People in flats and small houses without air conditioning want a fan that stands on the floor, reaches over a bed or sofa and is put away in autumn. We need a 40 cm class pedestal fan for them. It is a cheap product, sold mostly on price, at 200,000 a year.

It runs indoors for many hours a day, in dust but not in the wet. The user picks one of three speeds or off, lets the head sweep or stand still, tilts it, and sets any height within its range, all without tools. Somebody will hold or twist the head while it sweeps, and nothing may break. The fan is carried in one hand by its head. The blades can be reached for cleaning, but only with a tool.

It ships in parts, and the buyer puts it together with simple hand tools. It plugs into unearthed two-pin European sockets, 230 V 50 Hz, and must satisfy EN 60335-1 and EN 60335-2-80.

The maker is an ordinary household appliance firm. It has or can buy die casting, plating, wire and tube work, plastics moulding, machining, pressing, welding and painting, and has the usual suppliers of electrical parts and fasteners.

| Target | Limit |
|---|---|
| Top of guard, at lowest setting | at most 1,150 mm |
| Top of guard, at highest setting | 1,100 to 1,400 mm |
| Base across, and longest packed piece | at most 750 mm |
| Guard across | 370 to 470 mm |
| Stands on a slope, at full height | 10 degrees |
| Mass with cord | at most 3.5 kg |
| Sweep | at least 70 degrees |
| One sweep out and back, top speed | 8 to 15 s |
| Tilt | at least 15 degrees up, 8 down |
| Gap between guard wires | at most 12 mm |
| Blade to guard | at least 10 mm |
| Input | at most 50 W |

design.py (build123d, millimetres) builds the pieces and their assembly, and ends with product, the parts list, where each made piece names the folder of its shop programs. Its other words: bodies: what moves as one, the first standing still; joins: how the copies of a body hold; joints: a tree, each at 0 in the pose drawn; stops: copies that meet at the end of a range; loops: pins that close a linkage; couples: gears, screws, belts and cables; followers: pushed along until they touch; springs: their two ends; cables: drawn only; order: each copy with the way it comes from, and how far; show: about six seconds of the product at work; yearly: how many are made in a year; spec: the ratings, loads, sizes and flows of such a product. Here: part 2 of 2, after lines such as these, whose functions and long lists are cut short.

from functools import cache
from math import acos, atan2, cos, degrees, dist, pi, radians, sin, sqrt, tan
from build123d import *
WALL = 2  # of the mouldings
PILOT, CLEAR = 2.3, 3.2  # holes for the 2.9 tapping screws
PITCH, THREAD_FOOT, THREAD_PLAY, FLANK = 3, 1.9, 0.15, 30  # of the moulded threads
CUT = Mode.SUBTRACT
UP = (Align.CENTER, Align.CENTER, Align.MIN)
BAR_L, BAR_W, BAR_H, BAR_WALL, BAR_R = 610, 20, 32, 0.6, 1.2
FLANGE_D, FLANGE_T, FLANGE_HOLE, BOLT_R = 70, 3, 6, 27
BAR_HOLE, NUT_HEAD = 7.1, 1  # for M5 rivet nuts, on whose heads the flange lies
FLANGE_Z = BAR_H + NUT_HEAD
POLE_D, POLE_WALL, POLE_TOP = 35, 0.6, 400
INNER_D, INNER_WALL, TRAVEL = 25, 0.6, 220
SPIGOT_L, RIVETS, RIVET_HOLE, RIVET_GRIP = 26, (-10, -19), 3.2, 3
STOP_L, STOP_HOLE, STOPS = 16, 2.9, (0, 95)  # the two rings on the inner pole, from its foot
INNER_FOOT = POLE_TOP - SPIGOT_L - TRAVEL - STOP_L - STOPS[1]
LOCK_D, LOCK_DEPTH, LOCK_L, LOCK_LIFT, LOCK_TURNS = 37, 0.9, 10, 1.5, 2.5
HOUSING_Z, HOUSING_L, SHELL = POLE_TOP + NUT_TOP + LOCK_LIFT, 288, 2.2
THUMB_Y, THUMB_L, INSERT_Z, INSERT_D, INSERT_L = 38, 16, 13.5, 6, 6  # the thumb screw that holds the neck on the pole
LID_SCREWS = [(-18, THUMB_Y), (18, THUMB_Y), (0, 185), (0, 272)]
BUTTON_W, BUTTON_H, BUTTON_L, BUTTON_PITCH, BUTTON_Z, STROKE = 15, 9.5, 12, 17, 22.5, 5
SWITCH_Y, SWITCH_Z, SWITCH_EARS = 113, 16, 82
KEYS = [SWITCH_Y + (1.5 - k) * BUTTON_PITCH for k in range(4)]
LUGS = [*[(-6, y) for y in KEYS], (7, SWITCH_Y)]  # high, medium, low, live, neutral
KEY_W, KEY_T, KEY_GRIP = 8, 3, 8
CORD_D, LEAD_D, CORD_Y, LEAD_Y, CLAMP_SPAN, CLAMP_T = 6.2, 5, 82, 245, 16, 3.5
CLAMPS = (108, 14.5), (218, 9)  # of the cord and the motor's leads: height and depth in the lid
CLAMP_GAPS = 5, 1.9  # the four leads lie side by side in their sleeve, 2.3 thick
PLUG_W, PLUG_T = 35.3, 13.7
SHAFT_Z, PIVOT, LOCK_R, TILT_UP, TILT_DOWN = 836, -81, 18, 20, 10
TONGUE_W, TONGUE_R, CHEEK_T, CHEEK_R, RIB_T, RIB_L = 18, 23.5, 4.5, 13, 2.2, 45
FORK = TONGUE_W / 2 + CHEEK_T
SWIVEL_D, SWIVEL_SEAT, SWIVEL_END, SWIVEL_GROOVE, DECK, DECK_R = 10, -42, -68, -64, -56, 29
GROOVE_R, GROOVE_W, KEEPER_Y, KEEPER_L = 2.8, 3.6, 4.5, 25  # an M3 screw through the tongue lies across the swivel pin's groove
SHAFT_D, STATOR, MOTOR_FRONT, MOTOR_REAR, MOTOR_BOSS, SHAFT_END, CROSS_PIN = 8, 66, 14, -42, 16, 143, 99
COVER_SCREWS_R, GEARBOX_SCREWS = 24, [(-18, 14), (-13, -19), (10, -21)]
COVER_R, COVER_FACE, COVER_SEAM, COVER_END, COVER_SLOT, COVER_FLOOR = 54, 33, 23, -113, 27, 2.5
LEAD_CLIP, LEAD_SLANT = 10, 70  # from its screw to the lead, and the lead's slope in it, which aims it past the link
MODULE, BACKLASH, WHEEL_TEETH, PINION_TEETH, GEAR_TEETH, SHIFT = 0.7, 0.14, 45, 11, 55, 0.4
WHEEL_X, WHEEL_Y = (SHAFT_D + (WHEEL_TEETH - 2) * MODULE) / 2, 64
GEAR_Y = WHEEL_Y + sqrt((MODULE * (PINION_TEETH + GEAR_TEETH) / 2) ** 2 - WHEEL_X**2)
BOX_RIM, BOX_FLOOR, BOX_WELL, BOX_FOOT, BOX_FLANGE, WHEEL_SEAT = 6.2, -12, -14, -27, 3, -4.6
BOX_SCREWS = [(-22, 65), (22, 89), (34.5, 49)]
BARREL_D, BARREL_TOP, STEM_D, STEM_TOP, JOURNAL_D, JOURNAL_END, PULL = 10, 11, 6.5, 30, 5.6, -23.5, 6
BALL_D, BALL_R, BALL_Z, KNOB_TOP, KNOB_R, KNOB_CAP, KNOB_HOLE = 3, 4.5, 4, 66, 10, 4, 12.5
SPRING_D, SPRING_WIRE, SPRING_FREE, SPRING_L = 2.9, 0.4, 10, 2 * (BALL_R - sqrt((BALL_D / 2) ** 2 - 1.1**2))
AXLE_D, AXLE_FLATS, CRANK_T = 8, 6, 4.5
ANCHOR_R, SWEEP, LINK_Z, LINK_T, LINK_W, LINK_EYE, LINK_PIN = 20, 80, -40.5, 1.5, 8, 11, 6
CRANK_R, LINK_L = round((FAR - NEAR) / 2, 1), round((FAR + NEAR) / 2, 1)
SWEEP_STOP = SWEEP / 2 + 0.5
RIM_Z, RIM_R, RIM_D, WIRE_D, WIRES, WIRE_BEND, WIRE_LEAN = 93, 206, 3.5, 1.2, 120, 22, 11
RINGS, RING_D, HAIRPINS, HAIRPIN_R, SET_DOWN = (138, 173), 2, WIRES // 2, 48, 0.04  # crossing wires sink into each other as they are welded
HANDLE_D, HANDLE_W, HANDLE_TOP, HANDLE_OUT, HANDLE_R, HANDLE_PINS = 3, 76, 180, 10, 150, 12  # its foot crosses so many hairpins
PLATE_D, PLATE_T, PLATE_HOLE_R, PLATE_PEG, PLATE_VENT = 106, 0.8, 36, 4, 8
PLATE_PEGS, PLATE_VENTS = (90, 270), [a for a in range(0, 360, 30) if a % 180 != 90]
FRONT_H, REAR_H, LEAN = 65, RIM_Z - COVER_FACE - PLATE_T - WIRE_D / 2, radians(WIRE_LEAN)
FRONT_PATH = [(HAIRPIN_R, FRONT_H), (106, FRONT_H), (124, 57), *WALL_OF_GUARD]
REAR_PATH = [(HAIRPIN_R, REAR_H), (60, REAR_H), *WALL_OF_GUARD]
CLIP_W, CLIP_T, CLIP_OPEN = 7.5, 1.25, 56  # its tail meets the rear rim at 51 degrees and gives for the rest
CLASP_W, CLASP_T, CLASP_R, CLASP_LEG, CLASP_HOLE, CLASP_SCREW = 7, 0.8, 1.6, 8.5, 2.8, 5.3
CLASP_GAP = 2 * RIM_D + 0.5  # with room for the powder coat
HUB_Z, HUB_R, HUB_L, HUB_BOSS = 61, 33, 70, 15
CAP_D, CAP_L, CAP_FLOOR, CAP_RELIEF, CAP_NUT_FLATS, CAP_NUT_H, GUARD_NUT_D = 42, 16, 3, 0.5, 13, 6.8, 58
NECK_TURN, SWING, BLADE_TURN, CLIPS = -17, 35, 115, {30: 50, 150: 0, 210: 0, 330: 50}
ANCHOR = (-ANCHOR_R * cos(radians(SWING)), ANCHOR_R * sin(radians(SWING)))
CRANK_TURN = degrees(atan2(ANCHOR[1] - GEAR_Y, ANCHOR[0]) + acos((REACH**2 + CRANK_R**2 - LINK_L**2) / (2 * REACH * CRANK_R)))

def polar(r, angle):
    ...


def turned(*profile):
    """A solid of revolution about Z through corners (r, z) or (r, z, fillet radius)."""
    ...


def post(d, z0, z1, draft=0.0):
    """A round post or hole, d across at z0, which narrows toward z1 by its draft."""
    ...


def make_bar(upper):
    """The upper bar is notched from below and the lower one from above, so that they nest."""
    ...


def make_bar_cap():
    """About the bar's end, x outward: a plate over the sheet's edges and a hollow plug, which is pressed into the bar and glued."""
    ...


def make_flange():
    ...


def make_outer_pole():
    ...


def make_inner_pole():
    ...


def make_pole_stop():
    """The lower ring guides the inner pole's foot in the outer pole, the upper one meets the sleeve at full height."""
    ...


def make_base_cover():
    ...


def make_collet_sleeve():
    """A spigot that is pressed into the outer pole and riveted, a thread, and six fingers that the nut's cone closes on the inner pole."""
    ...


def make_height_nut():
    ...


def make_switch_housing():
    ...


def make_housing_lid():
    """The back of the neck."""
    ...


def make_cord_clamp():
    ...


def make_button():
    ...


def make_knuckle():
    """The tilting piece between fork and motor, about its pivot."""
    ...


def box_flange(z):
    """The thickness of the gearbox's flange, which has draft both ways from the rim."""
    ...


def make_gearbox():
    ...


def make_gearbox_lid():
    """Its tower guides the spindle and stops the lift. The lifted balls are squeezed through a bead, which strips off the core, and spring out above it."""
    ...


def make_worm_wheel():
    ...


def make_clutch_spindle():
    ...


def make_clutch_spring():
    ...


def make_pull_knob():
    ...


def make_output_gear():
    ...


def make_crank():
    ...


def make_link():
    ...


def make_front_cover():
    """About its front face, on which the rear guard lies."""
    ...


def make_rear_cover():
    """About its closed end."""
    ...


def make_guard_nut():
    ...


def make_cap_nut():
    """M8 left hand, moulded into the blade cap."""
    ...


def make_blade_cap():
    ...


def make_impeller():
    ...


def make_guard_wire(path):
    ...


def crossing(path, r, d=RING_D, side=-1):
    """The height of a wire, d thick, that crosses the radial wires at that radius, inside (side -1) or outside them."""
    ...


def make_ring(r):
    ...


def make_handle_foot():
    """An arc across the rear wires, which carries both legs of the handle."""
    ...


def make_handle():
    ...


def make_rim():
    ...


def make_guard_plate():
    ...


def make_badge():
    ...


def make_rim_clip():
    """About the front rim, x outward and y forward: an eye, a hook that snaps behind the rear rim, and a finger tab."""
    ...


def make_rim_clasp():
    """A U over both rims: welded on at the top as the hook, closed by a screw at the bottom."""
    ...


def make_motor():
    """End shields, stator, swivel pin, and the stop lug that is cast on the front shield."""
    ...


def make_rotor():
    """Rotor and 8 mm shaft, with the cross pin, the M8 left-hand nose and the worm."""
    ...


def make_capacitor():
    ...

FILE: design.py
def make_switch():
    """The body of the key switch with its ears, four terminals and a tie lug for the neutral."""
    with BuildPart() as switch:
        with BuildSketch():
            RectangleRounded(20, SWITCH_EARS + 8, 3)
            with GridLocations(0, SWITCH_EARS, 1, 2):
                Circle(CLEAR / 2, mode=CUT)
        extrude(amount=-1.5)
        with BuildSketch():
            Rectangle(22, 4 * BUTTON_PITCH + 4)
        extrude(amount=-16)
        with Locations([(x, y - SWITCH_Y, -18) for x, y in LUGS]):
            Box(0.8, 4, 4)
        with GridLocations(0, BUTTON_PITCH, 1, 4):
            Box(KEY_W + 0.2, KEY_T + 0.2, 2 * (8 + STROKE), mode=CUT)
    return switch.part


def make_key():
    with BuildPart() as key, Locations((0, 0, -8)):
        Box(KEY_W, KEY_T, 8 + BUTTON_Z - SWITCH_Z + KEY_GRIP + 1, align=UP)
    return key.part


def make_plug():
    """Flat plug to EN 50075, with pins of 4 at 19 mm centres."""
    with BuildPart() as plug:
        for z, w, h in ((0, PLUG_W, PLUG_T), (-18, PLUG_W, PLUG_T), (-38, 16, 11), (-50, 9, 8)):
            with BuildSketch(Plane.XY.offset(z)):
                Polygon((w / 2, 0), ((w - h) / 2, h / 2), ((h - w) / 2, h / 2), (-w / 2, 0), ((h - w) / 2, -h / 2), ((w - h) / 2, -h / 2), align=None)
        loft(ruled=True)
        with GridLocations(19, 0, 2, 1):
            add(turned((0, 0), (2, 0), (2, 19, 1.5), (0, 19)))
    return plug.part


def screw(d, length, head, height, point=0.0):
    """A pan head screw with a cross recess; a tapping screw has a point."""
    with BuildPart() as body:
        tip = [(0.3, -length), (d / 2, point - length)] if point else [(d / 2, -length)]
        add(turned((0, -length), *tip, (d / 2, 0), (head / 2, 0), (head / 2, height, 0.5 * height), (0, height)))
        with Locations((0, 0, height)), PolarLocations(0, 2, angular_range=180):
            Box(0.5 * head, 0.12 * head, height, mode=CUT)
    return body.part


def washer(bore, d, thickness):
    """A plain washer, or a spring washer as it lies pressed flat."""
    return turned((bore / 2, 0), (d / 2, 0), (d / 2, thickness), (bore / 2, thickness))


def hex_nut(d, flats, height, collar=0.0):
    with BuildPart() as nut:
        with BuildSketch():
            RegularPolygon(flats / 2, 6, major_radius=False)
        extrude(amount=height)
        add(post(flats - 0.5, 0, height + collar))
        Hole(d / 2)
    return nut.part


def make_wing_nut():
    with BuildPart() as nut:
        with BuildSketch(Plane.XZ):
            Polygon((-4, 2), (4, 2), (12.5, 9), (10, 13), (4, 6.5), (-4, 6.5), (-10, 13), (-12.5, 9), align=None)
        extrude(amount=1, both=True)
        add(post(10, 0, 6.5, 5))
        Hole(2.5)
    return nut.part


def make_lock_bolt():
    with BuildPart() as bolt:
        add(turned((0, -35), (2.5, -35), (2.5, 0), (6.5, 0), (6.5, 3, 2.5), (0, 3)))
        with Locations((0, 0, -3.5)):
            Box(5, 5, 3.5, align=UP)
    return bolt.part


def make_rivet():
    """A solid rivet as set, with a head at each end."""
    return turned((0, 1.8), (2.6, 1.8, 1.7), (2.6, 0), (1.5, 0), (1.5, -RIVET_GRIP), (2.6, -RIVET_GRIP), (2.6, -RIVET_GRIP - 1.8, 1.7), (0, -RIVET_GRIP - 1.8))


def make_rivet_nut():
    """As set, about the face of its head: its shank has bulged under the bar's wall."""
    under = -NUT_HEAD - BAR_WALL
    return turned((2.5, 0), (5, 0), (5, -NUT_HEAD), (3.5, -NUT_HEAD), (3.5, under), (4.6, under), (4.6, under - 1.2), (3.5, under - 1.2), (3.5, -9), (2.5, -9))


def make_base_screw():
    with BuildPart() as body:
        add(turned((0, -12), (2.5, -12), (2.5, 0), (4.75, 0), (4.75, 2.75, 2.3), (0, 2.75)))
        with BuildSketch(Plane.XY.offset(2.75)):
            RegularPolygon(1.5, 6, major_radius=False)
        extrude(amount=-2, mode=CUT)
    return body.part


def make_thumb_screw():
    return turned((0, -THUMB_L), (2.5, -THUMB_L), (2.5, 0), (10, 0, 0.5), (10, 4, 0.5), (0, 4))


def make_lead_clip():
    """A P-clip about its screw, closed on the motor's lead."""
    with BuildPart() as clip:
        with BuildSketch(Plane.YZ):
            with Locations((-LEAD_CLIP, 0)):
                Rectangle(LEAD_CLIP + 4.5, 1, align=(Align.MIN, Align.MIN))
            with Locations((-LEAD_CLIP, 3.5)):
                Circle(3.5)
                Circle(LEAD_D / 2 - 0.3, mode=CUT)
        extrude(amount=4.5, both=True)
        fillet(clip.edges().filter_by(Axis.Z).group_by(Axis.Y)[-1], 4.4)
        Hole(2.15)
    return clip.part


# ---------------------------------------------------------------- places
FLIP, TO_RIGHT, TO_LEFT, TO_FRONT, TO_BACK = Rot(180, 0, 0), Rot(0, 90, 0), Rot(0, -90, 0), Rot(90, 0, 0), Rot(-90, 0, 0)
NECK = Rot(0, 0, NECK_TURN)
FRONT = NECK * Pos(0, 0, HOUSING_Z) * TO_FRONT
BACK = FRONT * Rot(0, 180, 0)
TOP = NECK * Pos(0, 0, SHAFT_Z)
HEAD = TOP * Rot(0, 0, SWING)
AXIAL = HEAD * TO_FRONT
ROTOR = AXIAL * Rot(0, 0, BLADE_TURN)
GUARD = AXIAL * Pos(0, 0, RIM_Z)
GEARBOX_SEATS = [AXIAL * Pos(x, y, MOTOR_REAR - box_flange(y)) * Rot(0, 180, 0) for x, y in GEARBOX_SCREWS]
LEAD_SEAT = GEARBOX_SEATS[2] * Rot(0, 0, -LEAD_SLANT)
SPINDLE = HEAD * Pos(WHEEL_X, WHEEL_Y)
CRANK = HEAD * Pos(0, GEAR_Y) * Rot(0, 0, CRANK_TURN)
PIN = Vector(0, GEAR_Y) + Vector(polar(CRANK_R, CRANK_TURN))
LINK = HEAD * Pos((PIN + Vector(ANCHOR)) / 2) * Pos(0, 0, LINK_Z) * Rot(0, 0, degrees(atan2(PIN.Y - ANCHOR[1], PIN.X - ANCHOR[0])))
CLIP_PLACES = [GUARD * Rot(0, 0, a) * Pos(RIM_R, 0, RIM_D / 2) * TO_FRONT * Rot(0, 0, opened) for a, opened in CLIPS.items()]
PLUG = Pos(799, -15, PLUG_W / 2 * sin(radians(45))) * Rot(0, 0, -12) * TO_BACK * Rot(0, 0, 45)

if __name__ == "__main__":
    tapping = {length: screw(2.9, length, 5.5, 2.4, 2.3) for length in (9.5, 13)}
    m4, m5, rivet, rivet_nut = screw(4, 12, 8, 3.1), make_base_screw(), make_rivet(), make_rivet_nut()
    wide3, wide4, spring4, spring5 = washer(3.2, 9, 0.8), washer(4.3, 12, 1), washer(4.1, 7.6, 0.9), washer(5.1, 9.2, 1.2)
    base_seats = [Pos(*polar(BOLT_R, 90 * k), FLANGE_Z) for k in range(4)]
    gearbox_seats = [*GEARBOX_SEATS[:2], GEARBOX_SEATS[2] * Pos(0, 0, 1)]  # the third screw also holds the lead's clip
    cover_seats = [AXIAL * Pos(*polar(COVER_SCREWS_R, 45 + 90 * k), MOTOR_FRONT + COVER_FLOOR) for k in range(4)]
    badge_seats = [GUARD * Pos(*polar(PLATE_HOLE_R, a), FRONT_H - WIRE_D / 2 - PLATE_T) * FLIP for a in PLATE_PEGS]
    rim_seat = GUARD * Pos(0, CLASP_SCREW - RIM_R - RIM_D / 2, RIM_D + CLASP_T)
    nut_seat = rim_seat * FLIP * Pos(0, 0, CLASP_GAP + 2 * CLASP_T)
    button, key, ball, plate, clip, clasp = make_button(), make_key(), Sphere(BALL_D / 2), make_guard_plate(), make_rim_clip(), make_rim_clasp()
    front_wire, rear_wire, rim, clamp = make_guard_wire(FRONT_PATH), make_guard_wire(REAR_PATH), make_rim(), make_cord_clamp()
    stop, stop_pin, bar_cap = make_pole_stop(), post(3, 0, 32), make_bar_cap()
    spokes = [Rot(0, 0, 360 * (k + 0.5) / HAIRPINS) for k in range(HAIRPINS)]
    pivots = [TOP * Pos(-ANCHOR_R, 0, LINK_Z + LINK_T + 0.3), CRANK * Pos(CRANK_R, 0, LINK_Z) * FLIP, CRANK * Pos(0, 0, BOX_FOOT - 0.3 - CRANK_T) * FLIP]
    assembly = Compound(children=[
        Pos() * make_bar(True),  # Upper bar-1
        Rot(0, 0, 90) * make_bar(False),  # Lower bar-1
        *[Rot(0, 0, 90 * k) * Pos(BAR_L / 2, 0) * bar_cap for k in range(4)],  # Bar cap
        *[seat * rivet_nut for seat in base_seats],  # Rivet nut
        Pos(0, 0, FLANGE_Z) * make_flange(),  # Flange-1
        *[seat * Pos(0, 0, FLANGE_T) * spring5 for seat in base_seats],  # Base lock washer
        *[seat * Pos(0, 0, FLANGE_T + 1.2) * m5 for seat in base_seats],  # Base screw
        Pos(0, 0, FLANGE_Z) * make_outer_pole(),  # Outer pole-1
        Pos() * make_base_cover(),  # Base cover-1
        Pos(0, 0, POLE_TOP) * make_collet_sleeve(),  # Collet sleeve-1
        *[Pos(0, POLE_D / 2, POLE_TOP + z) * TO_BACK * rivet for z in RIVETS],  # Sleeve rivet
        Pos(0, 0, POLE_TOP) * make_height_nut(),  # Height nut-1
        NECK * Pos(0, 0, INNER_FOOT) * make_inner_pole(),  # Inner pole-1
        *[NECK * Pos(0, 0, INNER_FOOT + z) * stop for z in STOPS],  # Pole stop
        *[NECK * Pos(0, 16, INNER_FOOT + z + STOP_L / 2) * TO_FRONT * stop_pin for z in STOPS],  # Stop pin
        FRONT * make_switch_housing(),  # Switch housing-1
        BACK * make_housing_lid(),  # Housing lid-1
        *[BACK * Pos(x, y, WALL) * tapping[13] for x, y in LID_SCREWS],  # Housing screw

        BACK * Pos(0, THUMB_Y, INSERT_Z) * FLIP * turned((2.5, 0), (INSERT_D / 2, 0), (INSERT_D / 2, -INSERT_L), (2.5, -INSERT_L)),  # Socket insert-1
        BACK * Pos(0, THUMB_Y, INNER_D / 2 + THUMB_L) * make_thumb_screw(),  # Thumb screw-1
        FRONT * Pos(0, SWITCH_Y, SWITCH_Z) * make_switch(),  # Switch-1
        *[FRONT * Pos(0, y, SWITCH_Z) * key for y in KEYS],  # Switch key
        *[FRONT * Pos(0, SWITCH_Y + s * SWITCH_EARS / 2, SWITCH_Z - 1.5) * FLIP * tapping[9.5] for s in (-1, 1)],  # Switch screw
        FRONT * Pos(0, KEYS[0], BUTTON_Z) * button,  # High button-1
        FRONT * Pos(0, KEYS[1], BUTTON_Z) * button,  # Medium button-1
        FRONT * Pos(0, KEYS[2], BUTTON_Z) * button,  # Low button-1

        FRONT * Pos(0, KEYS[3], BUTTON_Z) * button,  # Off button-1
        *[BACK * Pos(0, y, z - CLAMP_T) * clamp for y, z in CLAMPS],  # Cord clamp
        *[BACK * Pos(s * CLAMP_SPAN / 2, y, z - CLAMP_T) * FLIP * tapping[13] for y, z in CLAMPS for s in (-1, 1)],  # Clamp screw
        PLUG * make_plug(),  # Plug-1
        TOP * Pos(0, 0, PIVOT) * make_knuckle(),  # Knuckle-1
        TOP * Pos(-FORK, 0, PIVOT) * TO_LEFT * screw(5, 35, 9.5, 3.7),  # Pivot screw-1
        TOP * Pos(FORK, 0, PIVOT) * TO_RIGHT * hex_nut(5, 8, 4.7, 1.5),  # Pivot nut-1
        TOP * Pos(-FORK, 0, PIVOT - LOCK_R) * TO_LEFT * make_lock_bolt(),  # Lock bolt-1
        TOP * Pos(FORK, 0, PIVOT - LOCK_R) * TO_RIGHT * washer(5.3, 10, 1),  # Tilt washer-1
        TOP * Pos(FORK + 1, 0, PIVOT - LOCK_R) * TO_RIGHT * make_wing_nut(),  # Wing nut-1
        TOP * Pos(-TONGUE_W / 2, KEEPER_Y, SWIVEL_GROOVE) * TO_LEFT * screw(3, KEEPER_L, 5.6, 2.4),  # Swivel screw-1
        TOP * Pos(TONGUE_W / 2, KEEPER_Y, SWIVEL_GROOVE) * TO_RIGHT * hex_nut(3, 5.5, 2.4, 1.6),  # Swivel nut-1
        AXIAL * make_motor(),  # Motor-1
        ROTOR * make_rotor(),  # Motor rotor-1
        HEAD * make_gearbox(),  # Gearbox-1
        LEAD_SEAT * make_lead_clip(),  # Lead clip-1
        *[seat * spring4 for seat in gearbox_seats],  # Gearbox lock washer
        *[seat * Pos(0, 0, 0.9) * m4 for seat in gearbox_seats],  # Gearbox screw
        HEAD * Pos(0, 0, BOX_RIM) * make_gearbox_lid(),  # Gearbox lid-1
        HEAD * Pos(*BOX_SCREWS[0], BOX_RIM + WALL) * make_capacitor(),  # Capacitor-1
        HEAD * Pos(*BOX_SCREWS[0], BOX_RIM + WALL + 1.5) * tapping[13],  # Capacitor screw-1
        *[HEAD * Pos(x, y, BOX_RIM + WALL) * tapping[13] for x, y in BOX_SCREWS[1:]],  # Lid screw
        SPINDLE * make_worm_wheel(),  # Worm wheel-1
        SPINDLE * make_clutch_spindle(),  # Clutch spindle-1
        SPINDLE * Pos(-SPRING_L / 2, 0, BALL_Z) * TO_RIGHT * make_clutch_spring(),  # Clutch spring-1
        *[SPINDLE * Pos(s * BALL_R, 0, BALL_Z) * ball for s in (-1, 1)],  # Clutch ball
        SPINDLE * Pos(0, 0, STEM_TOP) * make_pull_knob(),  # Pull knob-1
        SPINDLE * Pos(0, 0, STEM_TOP + WALL) * tapping[13],  # Knob screw-1
        CRANK * Pos(0, 0, BOX_FLOOR) * make_output_gear(),  # Output gear-1
        CRANK * Pos(0, 0, BOX_FOOT - 0.3) * make_crank(),  # Crank-1
        LINK * make_link(),  # Link-1
        *[place * wide3 for place in pivots],  # Washer
        *[place * Pos(0, 0, 0.8) * tapping[9.5] for place in pivots],  # Link screw
        AXIAL * Pos(0, 0, COVER_FACE) * make_front_cover(),  # Front cover-1
        *[seat * wide4 for seat in cover_seats],  # Cover washer
        *[seat * Pos(0, 0, 1) * spring4 for seat in cover_seats],  # Cover lock washer
        *[seat * Pos(0, 0, 1.9) * m4 for seat in cover_seats],  # Cover screw
        AXIAL * Pos(0, 0, COVER_END) * make_rear_cover(),  # Rear cover-1
        AXIAL * Pos(0, 0, COVER_END) * FLIP * tapping[13],  # Rear screw-1
        AXIAL * Pos(0, 0, COVER_FACE) * plate,  # Guard plate-1
        GUARD * Pos(0, 0, FRONT_H - WIRE_D / 2 - PLATE_T) * plate,  # Guard plate-2
        *[GUARD * FLIP * spoke * rear_wire for spoke in spokes],  # Rear wire
        *[GUARD * spoke * front_wire for spoke in spokes],  # Front wire
        GUARD * FLIP * Pos(0, 0, crossing(REAR_PATH, RINGS[0])) * make_ring(RINGS[0]),  # Rear inner ring-1
        GUARD * FLIP * Pos(0, 0, crossing(REAR_PATH, RINGS[1])) * make_ring(RINGS[1]),  # Rear outer ring-1
        GUARD * Pos(0, 0, crossing(FRONT_PATH, RINGS[0])) * make_ring(RINGS[0]),  # Front inner ring-1
        GUARD * Pos(0, 0, crossing(FRONT_PATH, RINGS[1])) * make_ring(RINGS[1]),  # Front outer ring-1
        GUARD * Rot(0, 180, 0) * Pos(0, 0, crossing(REAR_PATH, HANDLE_R, HANDLE_D, 1)) * make_handle_foot(),  # Handle foot-1
        GUARD * Rot(0, 180, 0) * make_handle(),  # Handle-1
        *[GUARD * Pos(0, 0, s * RIM_D / 2) * rim for s in (-1, 1)],  # Rim
        *[GUARD * Rot(0, 0, a) * Pos(RIM_R + RIM_D / 2 + CLASP_T, 0, RIM_D - CLASP_GAP / 2) * TO_LEFT * clasp for a in (90, 270)],  # Rim clasp
        rim_seat * screw(2.5, 14, 5, 2.1),  # Rim screw-1
        nut_seat * washer(2.6, 5.1, 0.6),  # Rim lock washer-1
        nut_seat * Pos(0, 0, 0.6) * hex_nut(2.5, 5, 2),  # Rim nut-1
        *[place * clip for place in CLIP_PLACES],  # Rim clip
        GUARD * Pos(0, 0, FRONT_H + WIRE_D / 2) * make_badge(),  # Badge-1
        *[seat * wide3 for seat in badge_seats],  # Badge washer
        *[seat * Pos(0, 0, 0.8) * tapping[9.5] for seat in badge_seats],  # Badge screw
        AXIAL * Pos(0, 0, COVER_FACE + PLATE_T) * make_guard_nut(),  # Guard nut-1
        ROTOR * Pos(0, 0, HUB_Z) * make_impeller(),  # Impeller-1
        ROTOR * Pos(0, 0, HUB_Z + HUB_L) * make_blade_cap(),  # Blade cap-1
        ROTOR * Pos(0, 0, HUB_Z + HUB_L + CAP_FLOOR) * make_cap_nut(),  # Cap nut-1
    ])

WHITE, PAINT, BLUE = "#d9d4ca plastic", "#d9d4ca paint", "#74848c plastic"
ZINC = {"finish": "zinc steel", "material": "steel"}


def made(material, finish, *names, folder=None, **more):
    return {name: {"folder": folder or name.lower().replace(" ", "_"), "material": material, "finish": finish, **more} for name in names}


def bought(what, *names, **more):
    return {name: {"bought": what, **more} for name in names}


def thread(male, d, pitch, start, end, **more):
    return {"male": male, "d": d, "pitch": pitch, "from": start, "to": end, **more}


def copies(name, count, first=1):
    return [f"{name}-{k}" for k in range(first, first + count)]


def at(place, *point):
    return list((place * Pos(*point)).position)


def way(place, *direction):
    return list((place * Pos(*direction)).position - place.position)


def put(names, place=Pos(), direction=(0, 0, 1), travel=30):
    return {"put": [names] if isinstance(names, str) else names, "from": way(place, *direction), "travel": travel}


def screw_on(name, place, travel):
    return {**put(name, place, travel=travel), "lead": PITCH, "at": at(place, 0, 0, 0)}


def joint(name, kind, on, moves, place, point=(0, 0, 0), axis=(0, 0, 1), **more):
    return {"name": name, "type": kind, "on": on, "moves": moves, "at": at(place, *point), "axis": way(place, *axis), **more}


def cable(d, finish, *points):
    """Through (body, place, point, direction)."""
    return {"d": d, "finish": finish, "through": [[body, at(place, *point), way(place, *direction)] for body, place, point, direction in points]}


def guard_welds(wires, frame):
    return [[wire, piece, "weld"] for wire in wires for piece in frame]  # resistance welds


def guard_steps(wires, frame, inside):
    plate, inner_ring, outer_ring, rim = frame
    return [{"put": wires}, put(plate, GUARD, NZ, 80), put([inner_ring, outer_ring], GUARD, inside, 80), put(rim, GUARD, (0, 0, -inside[2]), 80)]


X, Y, Z, NX, NY, NZ = (1, 0, 0), (0, 1, 0), (0, 0, 1), (-1, 0, 0), (0, -1, 0), (0, 0, -1)
BUTTONS = ["High button", "Medium button", "Low button", "Off button"]
FRONT_WIRES, REAR_WIRES = copies("Front wire", HAIRPINS), copies("Rear wire", HAIRPINS)
UNDER_HANDLE = copies("Rear wire", HANDLE_PINS, 3 * HAIRPINS // 4 - HANDLE_PINS // 2 + 1)
FRONT_FRAME, REAR_FRAME = ([f"Guard plate-{k}", f"{side} inner ring-1", f"{side} outer ring-1", f"Rim-{k}"] for side, k in (("Front", 2), ("Rear", 1)))
MOTOR = "fan motor 230 V 45 W, 1250 rpm, 3 speeds, class II, capacitor run, with thermal fuse 130 C"
SWITCH = "interlocked key switch 250 V 2 A, 3 speeds and off"
CORD_END, CORD_GRIP, LEAD_GRIP, LEAD_END = (("neck", BACK, (0, y + s * 7, z + gap / 2)) for (y, z), gap in zip(CLAMPS, CLAMP_GAPS) for s in (1, -1))
LEAD_ANCHOR = LEAD_SEAT * Pos(0, -LEAD_CLIP, 3.5)
LEAD_START = ("head", LEAD_ANCHOR, (-4.5, 0, 0), X)
LEADS = (("red", 0), ("white", 1), ("blue", 2), ("black", 4))  # colour and lug
FLOOR_RUN = [(165, 155, 1, -1), (305, 80, 1, 0), (365, 93, 1, 0), (483, 82, 1, 0), (571, 91, 1, 0), (687, 77, 1, 0), (792, 118, 1, 0), (888, 74, 1, -0.7), (970, -45, 0, -1), (865, -182, -1, 0), (783, -115, 0, 1)]

product = {
    "name": "Pedestal fan",
    "yearly": 200000,
    "pieces": {
        **made("mild steel S235", PAINT, "Upper bar", "Lower bar", "Outer pole", "Front wire", "Rear wire", "Front inner ring", "Front outer ring", "Rear inner ring", "Rear outer ring", "Rim", "Handle", "Handle foot"),
        **made("steel DC01", PAINT, "Flange", "Guard plate", "Rim clasp"),
        **made("mild steel S235", "chrome", "Inner pole"),
        **made("steel DC01", "zinc steel", "Link"),
        **made("spring steel", "steel", "Clutch spring"),
        **made("PP", BLUE, "Base cover", "Height nut"),
        **made("acetal (POM)", WHITE, "Collet sleeve"),
        **made("PP", WHITE, "Pole stop", "Guard nut", "Blade cap", "Bar cap"),
        **made("ABS V0", WHITE, "Switch housing", "Housing lid"),
        **made("PP V0", WHITE, "Front cover", "Rear cover", "Cord clamp"),
        **made("PP", "#4b4b52 plastic", "Impeller"),
        **made("ABS", WHITE, "Badge", "Pull knob"),
        **made("PP", WHITE, "Rim clip", flexible=True),
        **{name: piece for button, colour in zip(BUTTONS, ("#3d3a3e", "#66625f", "#9b958b", "#f0ead2")) for name, piece in made("ABS", f"{colour} plastic", button, folder="button").items()},
        **made("PA6-GF30", WHITE, "Knuckle", "Gearbox"),
        **made("acetal (POM)", "white plastic", "Worm wheel", "Output gear", "Crank", "Gearbox lid"),
        **made("PA6", "white plastic", "Clutch spindle"),
        **bought(MOTOR, "Motor", finish="aluminium", material="steel", grams=600,
                 threads=[*[thread(False, 4, 0.7, (*p, MOTOR_FRONT), (*p, MOTOR_FRONT - 10)) for p in (polar(COVER_SCREWS_R, 45 + 90 * k) for k in range(4))],
                          *[thread(False, 4, 0.7, (*p, MOTOR_REAR), (*p, MOTOR_REAR + 10)) for p in GEARBOX_SCREWS]]),
        **bought(MOTOR, "Motor rotor", finish="steel", material="steel", grams=200, threads=[thread(True, SHAFT_D, 1.25, (0, 0, SHAFT_END - 14), (0, 0, SHAFT_END), left=True)]),
        **bought("motor run capacitor 1.5 uF 450 V", "Capacitor", finish="black plastic", material="PBT", grams=14),
        **bought(SWITCH, "Switch", finish="black plastic", material="PA6", grams=25),
        **bought(SWITCH, "Switch key", finish="white plastic", material="PA6", grams=1),
        **bought("flat plug 2.5 A 250 V, moulded on its cord H05VV-F 2 x 0.75", "Plug", finish="white plastic", material="PVC", grams=18),
        **bought("TAPPING 2.9x9.5", "Switch screw", "Link screw", "Badge screw"),
        **bought("TAPPING 2.9x13", "Housing screw", "Clamp screw", "Lid screw", "Capacitor screw", "Knob screw", "Rear screw"),
        **bought("ISO7045 M2.5x14", "Rim screw"),
        **bought(f"ISO7045 M3x{KEEPER_L}", "Swivel screw"),
        **bought("ISO7045 M4x12", "Gearbox screw", "Cover screw"),
        **bought("ISO7380 M5x12", "Base screw"),
        **bought("blind rivet nut M5, flat head", "Rivet nut", grams=1.8, **ZINC, set=True, threads=[thread(False, 5, 0.8, (0, 0, -3), (0, 0, -9))]),
        **bought(f"RIVET 3x{RIVET_GRIP}", "Sleeve rivet"),
        **bought(f"knurled thumb screw DIN 653 M5 x {THUMB_L}", "Thumb screw", grams=11, **ZINC, threads=[thread(True, 5, 0.8, (0, 0, -3), (0, 0, -THUMB_L))]),
        **bought(f"INSERT M5x{INSERT_L}", "Socket insert"),
        **bought("hexagon nut M8, left-hand thread", "Cap nut", grams=5, **ZINC, threads=[thread(False, SHAFT_D, 1.25, (0, 0, 0), (0, 0, CAP_NUT_H), left=True)]),
        **bought("rubber-lined steel P-clip for a cable of 5", "Lead clip", grams=1.5, **ZINC),
        **bought("ISO7045 M5x35", "Pivot screw"),
        **bought("carriage bolt DIN 603 M5 x 35", "Lock bolt", grams=7, **ZINC, threads=[thread(True, 5, 0.8, (0, 0, -19), (0, 0, -35))]),
        **bought("ISO4032 M2.5", "Rim nut"),
        **bought("ISO10511 M3", "Swivel nut"),
        **bought("ISO7040 M5", "Pivot nut"),
        **bought("DIN315 M5", "Wing nut"),
        **bought("ISO7089 M5", "Tilt washer"),
        **bought("washer DIN 9021, 3.2 x 9 x 0.8", "Washer", "Badge washer", grams=0.3, **ZINC),
        **bought("washer DIN 9021, 4.3 x 12 x 1", "Cover washer", grams=0.8, **ZINC),
        **bought("spring washer DIN 127, 5.1 x 9.2 x 1.2", "Base lock washer", grams=0.4, **ZINC),
        **bought("spring washer DIN 127, 4.1 x 7.6 x 0.9", "Gearbox lock washer", "Cover lock washer", grams=0.2, **ZINC),
        **bought("spring washer DIN 127, 2.6 x 5.1 x 0.6", "Rim lock washer", grams=0.1, **ZINC),
        **bought("ISO2338 3x32", "Stop pin"),
        **bought("BALL 3", "Clutch ball"),
    },
    "bodies": {
        "stand": ["Upper bar-1"],
        "nut": ["Height nut-1"],
        "neck": ["Inner pole-1", *copies("Pole stop", 2), *copies("Stop pin", 2), "Switch housing-1", "Housing lid-1", *copies("Housing screw", 4), "Socket insert-1", "Thumb screw-1",
                 "Switch-1", *copies("Switch screw", 2), *copies("Cord clamp", 2), *copies("Clamp screw", 4), "Pivot screw-1", "Pivot nut-1", "Lock bolt-1", "Tilt washer-1"],
        "wing nut": ["Wing nut-1"],
        **{name: [f"{name}-1", f"Switch key-{k}"] for k, name in enumerate(BUTTONS, 1)},
        "knuckle": ["Knuckle-1", "Swivel screw-1", "Swivel nut-1", "Washer-1", "Link screw-1"],
        "head": ["Motor-1", "Gearbox-1", *copies("Gearbox screw", 3), "Gearbox lid-1", "Capacitor-1", "Capacitor screw-1", *copies("Lid screw", 2), "Front cover-1", *copies("Cover screw", 4),
                 "Rear cover-1", "Rear screw-1", *FRONT_WIRES, *REAR_WIRES, *FRONT_FRAME, *REAR_FRAME, "Handle-1", "Handle foot-1", "Lead clip-1", *copies("Cover washer", 4), *copies("Rim clasp", 2), *copies("Badge screw", 2),
                 "Rim screw-1", "Rim nut-1", "Badge-1", "Guard nut-1", *copies("Gearbox lock washer", 3), *copies("Cover lock washer", 4), *copies("Badge washer", 2), "Rim lock washer-1"],
        "rotor": ["Motor rotor-1", "Impeller-1", "Blade cap-1", "Cap nut-1"],
        "wheel": ["Worm wheel-1"],
        "spindle": ["Clutch spindle-1", "Clutch spring-1", "Pull knob-1", "Knob screw-1"],
        **{f"ball {k}": [f"Clutch ball-{k}"] for k in (1, 2)},
        "crank": ["Output gear-1", "Crank-1", *copies("Washer", 2, 2), *copies("Link screw", 2, 2)],
        "link": ["Link-1"],
        **{f"clip {k}": [f"Rim clip-{k}"] for k in range(1, 5)},
    },
    "joins": [
        ["Outer pole-1", "Flange-1", "weld"],  # TIG fillet
        ["Base cover-1", "Upper bar-1", "rests"], ["Base cover-1", "Lower bar-1", "rests"],
        *[[f"Rivet nut-{k}", "Upper bar-1" if k % 2 else "Lower bar-1", "crimp"] for k in range(1, 5)],
        *[[f"Bar cap-{k}", "Upper bar-1" if k % 2 else "Lower bar-1", "press"] for k in range(1, 5)],  # and glued
        ["Collet sleeve-1", "Outer pole-1", "press"],  # and riveted
        *[[f"Stop pin-{k}", f"Pole stop-{k}", "press"] for k in (1, 2)],  # and shut in by the outer pole
        ["Socket insert-1", "Housing lid-1", "press"],
        ["Blade cap-1", "Cap nut-1", "overmould"],
        *[[f"{name}-1", f"Switch key-{k}", "press"] for k, name in enumerate(BUTTONS, 1)],  # and shut in by their flanges
        *guard_welds(REAR_WIRES, REAR_FRAME), *guard_welds(FRONT_WIRES, FRONT_FRAME), *guard_welds(UNDER_HANDLE, ["Handle foot-1"]),
        ["Handle-1", "Handle foot-1", "weld"],
        ["Rim clasp-1", "Rim-2", "weld"],
    ],

    "joints": [
        joint("height lock", "screw", "stand", "nut", Pos(), pitch=PITCH, range=[0, 360 * LOCK_LIFT / PITCH]),
        joint("height", "turn-slide", "stand", "neck", Pos(), range=[0, TRAVEL], after={"height lock": 360 * LOCK_LIFT / PITCH}, holds_by=["Collet sleeve-1", "Inner pole-1"]),
        *[joint(name, "slide", "neck", name, FRONT, (0, y, SWITCH_Z), NZ, range=[0, STROKE], holds_by=["Switch-1", f"Switch key-{k}"]) for k, (name, y) in enumerate(zip(BUTTONS, KEYS), 1)],
        joint("tilt lock", "screw", "neck", "wing nut", TOP, (FORK + 1, 0, PIVOT - LOCK_R), X, pitch=0.8, range=[0, 12 * 360], comes_out=True),
        joint("tilt", "hinge", "neck", "knuckle", TOP, (0, 0, PIVOT), NX, range=[-TILT_DOWN, TILT_UP], after={"tilt lock": 360}, holds_by=["Switch housing-1", "Knuckle-1"]),
        joint("sweep", "hinge", "knuckle", "head", TOP, (0, 0, SWIVEL_SEAT), range=[-SWEEP_STOP - SWING, SWEEP_STOP - SWING]),
        joint("spin", "hinge", "head", "rotor", AXIAL, axis=NZ),
        joint("wheel", "hinge", "head", "wheel", SPINDLE),
        joint("knob", "slide", "wheel", "spindle", SPINDLE, range=[0, PULL], holds_by=["Clutch ball-1", "Gearbox lid-1"]),
        *[joint(f"ball {k}", "slide", "spindle", f"ball {k}", SPINDLE, (s * BALL_R, 0, BALL_Z), (s, 0, 0), range=[-1, 0]) for k, s in ((1, -1), (2, 1))],
        joint("crank", "hinge", "head", "crank", CRANK),
        joint("link", "hinge", "crank", "link", CRANK, (CRANK_R, 0, LINK_Z)),
        *[joint(f"clip {k}", "hinge", "head", f"clip {k}", place, range=[-opened, CLIP_OPEN - opened], holds_by=[f"Rim clip-{k}", "Rim-1"])
          for k, (place, opened) in enumerate(zip(CLIP_PLACES, CLIPS.values()), 1)],
    ],

    "stops": [
        {"joint": "height.slide", "at": 0, "between": ["Switch housing-1", "Height nut-1"]},
        {"joint": "height.slide", "at": TRAVEL, "between": ["Pole stop-2", "Collet sleeve-1"]},
        *[{"joint": "sweep", "at": end - SWING, "between": ["Motor-1", "Knuckle-1"]} for end in (-SWEEP_STOP, SWEEP_STOP)],
        *[{"joint": "tilt", "at": end, "between": ["Knuckle-1", "Lock bolt-1"]} for end in (-TILT_DOWN, TILT_UP)],
        *[{"joint": f"clip {k}", "at": end - opened, "between": [f"Rim clip-{k}", "Rim-1"]} for k, opened in enumerate(CLIPS.values(), 1) for end in (0, CLIP_OPEN)],
        {"joint": "knob", "at": 0, "between": ["Clutch spindle-1", "Gearbox-1"]},
        {"joint": "knob", "at": PULL, "between": ["Clutch spindle-1", "Gearbox lid-1"]},
    ],
    "loops": [{"between": ["link", "knuckle"], "at": at(TOP, -ANCHOR_R, 0, LINK_Z), "axis": Z}],
    "couples": [
        {"follows": "wheel", "drive": "spin", "ratio": 1 / WHEEL_TEETH, "between": ["Worm wheel-1", "Motor rotor-1"]},
        {"follows": "crank", "drive": "wheel", "ratio": -PINION_TEETH / GEAR_TEETH, "between": ["Output gear-1", "Clutch spindle-1"]},
    ],
    "followers": [{"joint": f"ball {k}", "between": [f"Clutch ball-{k}", "Worm wheel-1", "Gearbox lid-1"], "toward": 1} for k in (1, 2)],
    "springs": [{"copy": "Clutch spring-1", "from": ["ball 1", at(SPINDLE, -SPRING_L / 2, 0, BALL_Z)], "to": ["ball 2", at(SPINDLE, SPRING_L / 2, 0, BALL_Z)]}],
    "cables": [
        cable(CORD_D, "white plastic", (*CORD_END, NY), (*CORD_GRIP, NY), ("neck", BACK, (0, CORD_Y, 26.5), (0, -0.8, 1)),
              ("neck", Pos(), (24, 42, 450), (0.25, 0.15, -1)), ("stand", Pos(), (75, 100, 223), (0.22, 0.3, -1)), ("stand", Pos(), (115, 165, 50), (0.5, 0.3, -1)),
              *[("stand", Pos(), (x, y, CORD_D / 2), (dx, dy, 0)) for x, y, dx, dy in FLOOR_RUN], ("stand", PLUG, (0, 0, -50), Z)),
        *[cable(2, f"{colour} plastic", (*CORD_END, Y), ("neck", FRONT, (*LUGS[k], SWITCH_Z - 20), Z)) for colour, k in (("brown", 3), ("blue", 4))],  # live to the switch, neutral to the tie lug
        *[cable(1.5, f"{colour} plastic", ("head", HEAD, (30, 39 - 1.5 * k, -11), (0, 1, -0.8)), LEAD_START) for k, (colour, _) in enumerate(LEADS)],  # from the windings into the sleeve
        cable(LEAD_D, "white plastic", LEAD_START, ("head", LEAD_ANCHOR, (4.5, 0, 0), X),
              ("head", HEAD, (14.5, 46.5, -36), (-0.6, -0.5, -1)), ("head", HEAD, (9.5, 39, -45), (-0.5, -0.9, -1)), ("head", HEAD, (9, 31, -62), (0.3, -0.1, -1)),
              ("neck", BACK, (0, LEAD_Y + 35, 48), NY), ("neck", BACK, (0, LEAD_Y, 21), (0, -0.6, -1)),
              (*LEAD_GRIP, NY), (*LEAD_END, NY)),  # the motor's four leads in their sleeve, bent to 3 diameters or more
        *[cable(1.5, f"{colour} plastic", (*LEAD_END, NY), ("neck", BACK, (9, 185, 8), NY), ("neck", FRONT, (*LUGS[k], SWITCH_Z - 20), Z))
          for colour, k in LEADS],  # the three speeds, and the way back to the tie lug
        *[cable(1.5, "yellow plastic", ("head", HEAD, (x, 59, 17), NY), ("head", HEAD, (x, 42, 25), NY)) for x in (-8, -2)],  # the capacitor's leads
    ],
    "order": [
        {"group": "lower bar", "steps": [{"put": ["Lower bar-1"]}, put(["Rivet nut-2", "Rivet nut-4"]), put("Bar cap-2", direction=Y), put("Bar cap-4", direction=NY)]}, {"put": ["@lower bar"]},
        {"group": "upper bar", "steps": [{"put": ["Upper bar-1"]}, put(["Rivet nut-1", "Rivet nut-3"]), put("Bar cap-1", direction=X), put("Bar cap-3", direction=NX)]}, put("@upper bar"),
        {"group": "slider", "steps": [{"put": ["Inner pole-1"]}, put("Pole stop-2", direction=NZ, travel=120), put("Pole stop-1", direction=NZ), put(copies("Stop pin", 2), NECK, Y, 40)]},
        {"group": "pole", "steps": [{"put": ["Flange-1"]}, put("Outer pole-1"), put("Collet sleeve-1"), put(copies("Sleeve rivet", 2), direction=Y), put("@slider", direction=NZ, travel=470)]},
        put("@pole"), put(copies("Base lock washer", 4)), put(copies("Base screw", 4)), put("Base cover-1", travel=500), screw_on("Height nut-1", Pos(), 100),
        {"group": "box", "steps": [{"put": ["Gearbox-1"]}, put("Output gear-1", travel=45), put("Crank-1", direction=NZ), put("Washer-3", direction=NZ), put("Link screw-3", direction=NZ)]},
        {"group": "clutch", "steps": [{"put": ["Clutch spindle-1"]}, put("Clutch spring-1", HEAD, X), put("Clutch ball-1", HEAD, NX), put("Clutch ball-2", HEAD, X)]},
        {"group": "drive", "steps": [
            {"put": ["Motor-1", "Motor rotor-1"]}, put("@box", HEAD, Y, 40), put("Lead clip-1", direction=NZ), *[put(copies(name, 3), HEAD, Y, 70) for name in ("Gearbox lock washer", "Gearbox screw")],
            put("Worm wheel-1"), put("@clutch", travel=40), put("Gearbox lid-1"), put(copies("Lid screw", 2)), put("Capacitor-1"), put("Capacitor screw-1")]},
        {"group": "head", "steps": [
            {"put": ["Knuckle-1"]}, put("Link-1"), put("Washer-1"), put("Link screw-1"), put("@drive"), put("Swivel screw-1", TOP, NX), put("Swivel nut-1", TOP, X, 10),
            put("Washer-2", direction=NZ), put("Link screw-2", direction=NZ),
            put("Front cover-1", AXIAL, travel=135), *[put(copies(name, 4), AXIAL) for name in ("Cover washer", "Cover lock washer", "Cover screw")],
            put("Rear cover-1", AXIAL, NZ, 145), put("Rear screw-1", AXIAL, NZ), put("Pull knob-1"), put("Knob screw-1", travel=50)]},
        {"group": "switch", "steps": [{"put": ["Switch-1", *copies("Switch key", 4)]}, put([f"{name}-1" for name in BUTTONS], FRONT)]},
        # With the head on the open neck, the cord and the motor's lead are passed through the lid, soldered to the switch and clamped; then the lid is shut.
        {"group": "back shell", "steps": [{"put": ["Housing lid-1"]}, put("Socket insert-1", FRONT), put(copies("Cord clamp", 2), FRONT), put(copies("Clamp screw", 4), FRONT)]},
        {"group": "neck", "steps": [
            {"put": ["Switch housing-1"]}, put("@switch", BACK, travel=50), put(copies("Switch screw", 2), BACK),
            put("@head", travel=45), put(["Pivot screw-1", "Lock bolt-1"], TOP, NX, 45), put("Tilt washer-1", TOP, X), put(["Pivot nut-1", "Wing nut-1"], TOP, X),
            put("Plug-1"), put("@back shell", BACK), put(copies("Housing screw", 4), BACK, travel=45)]},
        put("@neck", travel=70), put("Thumb screw-1", BACK),
        {"group": "rear guard", "steps": [*guard_steps(REAR_WIRES, REAR_FRAME, Z), put("Handle foot-1", GUARD, NZ), put("Handle-1", GUARD, NZ)]},
        {"group": "front guard", "steps": [*guard_steps(FRONT_WIRES, FRONT_FRAME, NZ), put("Rim clasp-1"), put("Badge-1", AXIAL),
                                           *[put(copies(name, 2), AXIAL, NZ) for name in ("Badge washer", "Badge screw")]]},
        put("@rear guard", AXIAL, travel=125), screw_on("Guard nut-1", AXIAL, 115), put("Impeller-1", AXIAL, travel=90),
        {"group": "cap", "steps": [{"put": ["Cap nut-1"]}, put("Blade cap-1", AXIAL)]}, put("@cap", AXIAL),
        {"put": ["@front guard"], "path": [[0, 0, 10], way(AXIAL, 0, 0, 80)]},
        *[put(f"Rim clip-{k}", place, (0.4, 1, 0), 15) for k, place in enumerate(CLIP_PLACES, 1)],
        put("Rim clasp-2", direction=NZ, travel=15), put("Rim screw-1", AXIAL, travel=15), put("Rim lock washer-1", AXIAL, NZ, 10), put("Rim nut-1", AXIAL, NZ, 10),
    ],
    "spec": {"volts": 230, "watts": 45, "grams": 3380},
    "show": [{"move": {"High button": STROKE}, "seconds": 0.5}, {"move": {"spin": 360 * WHEEL_TEETH * GEAR_TEETH / PINION_TEETH}, "seconds": 6, "steady": True}],
}
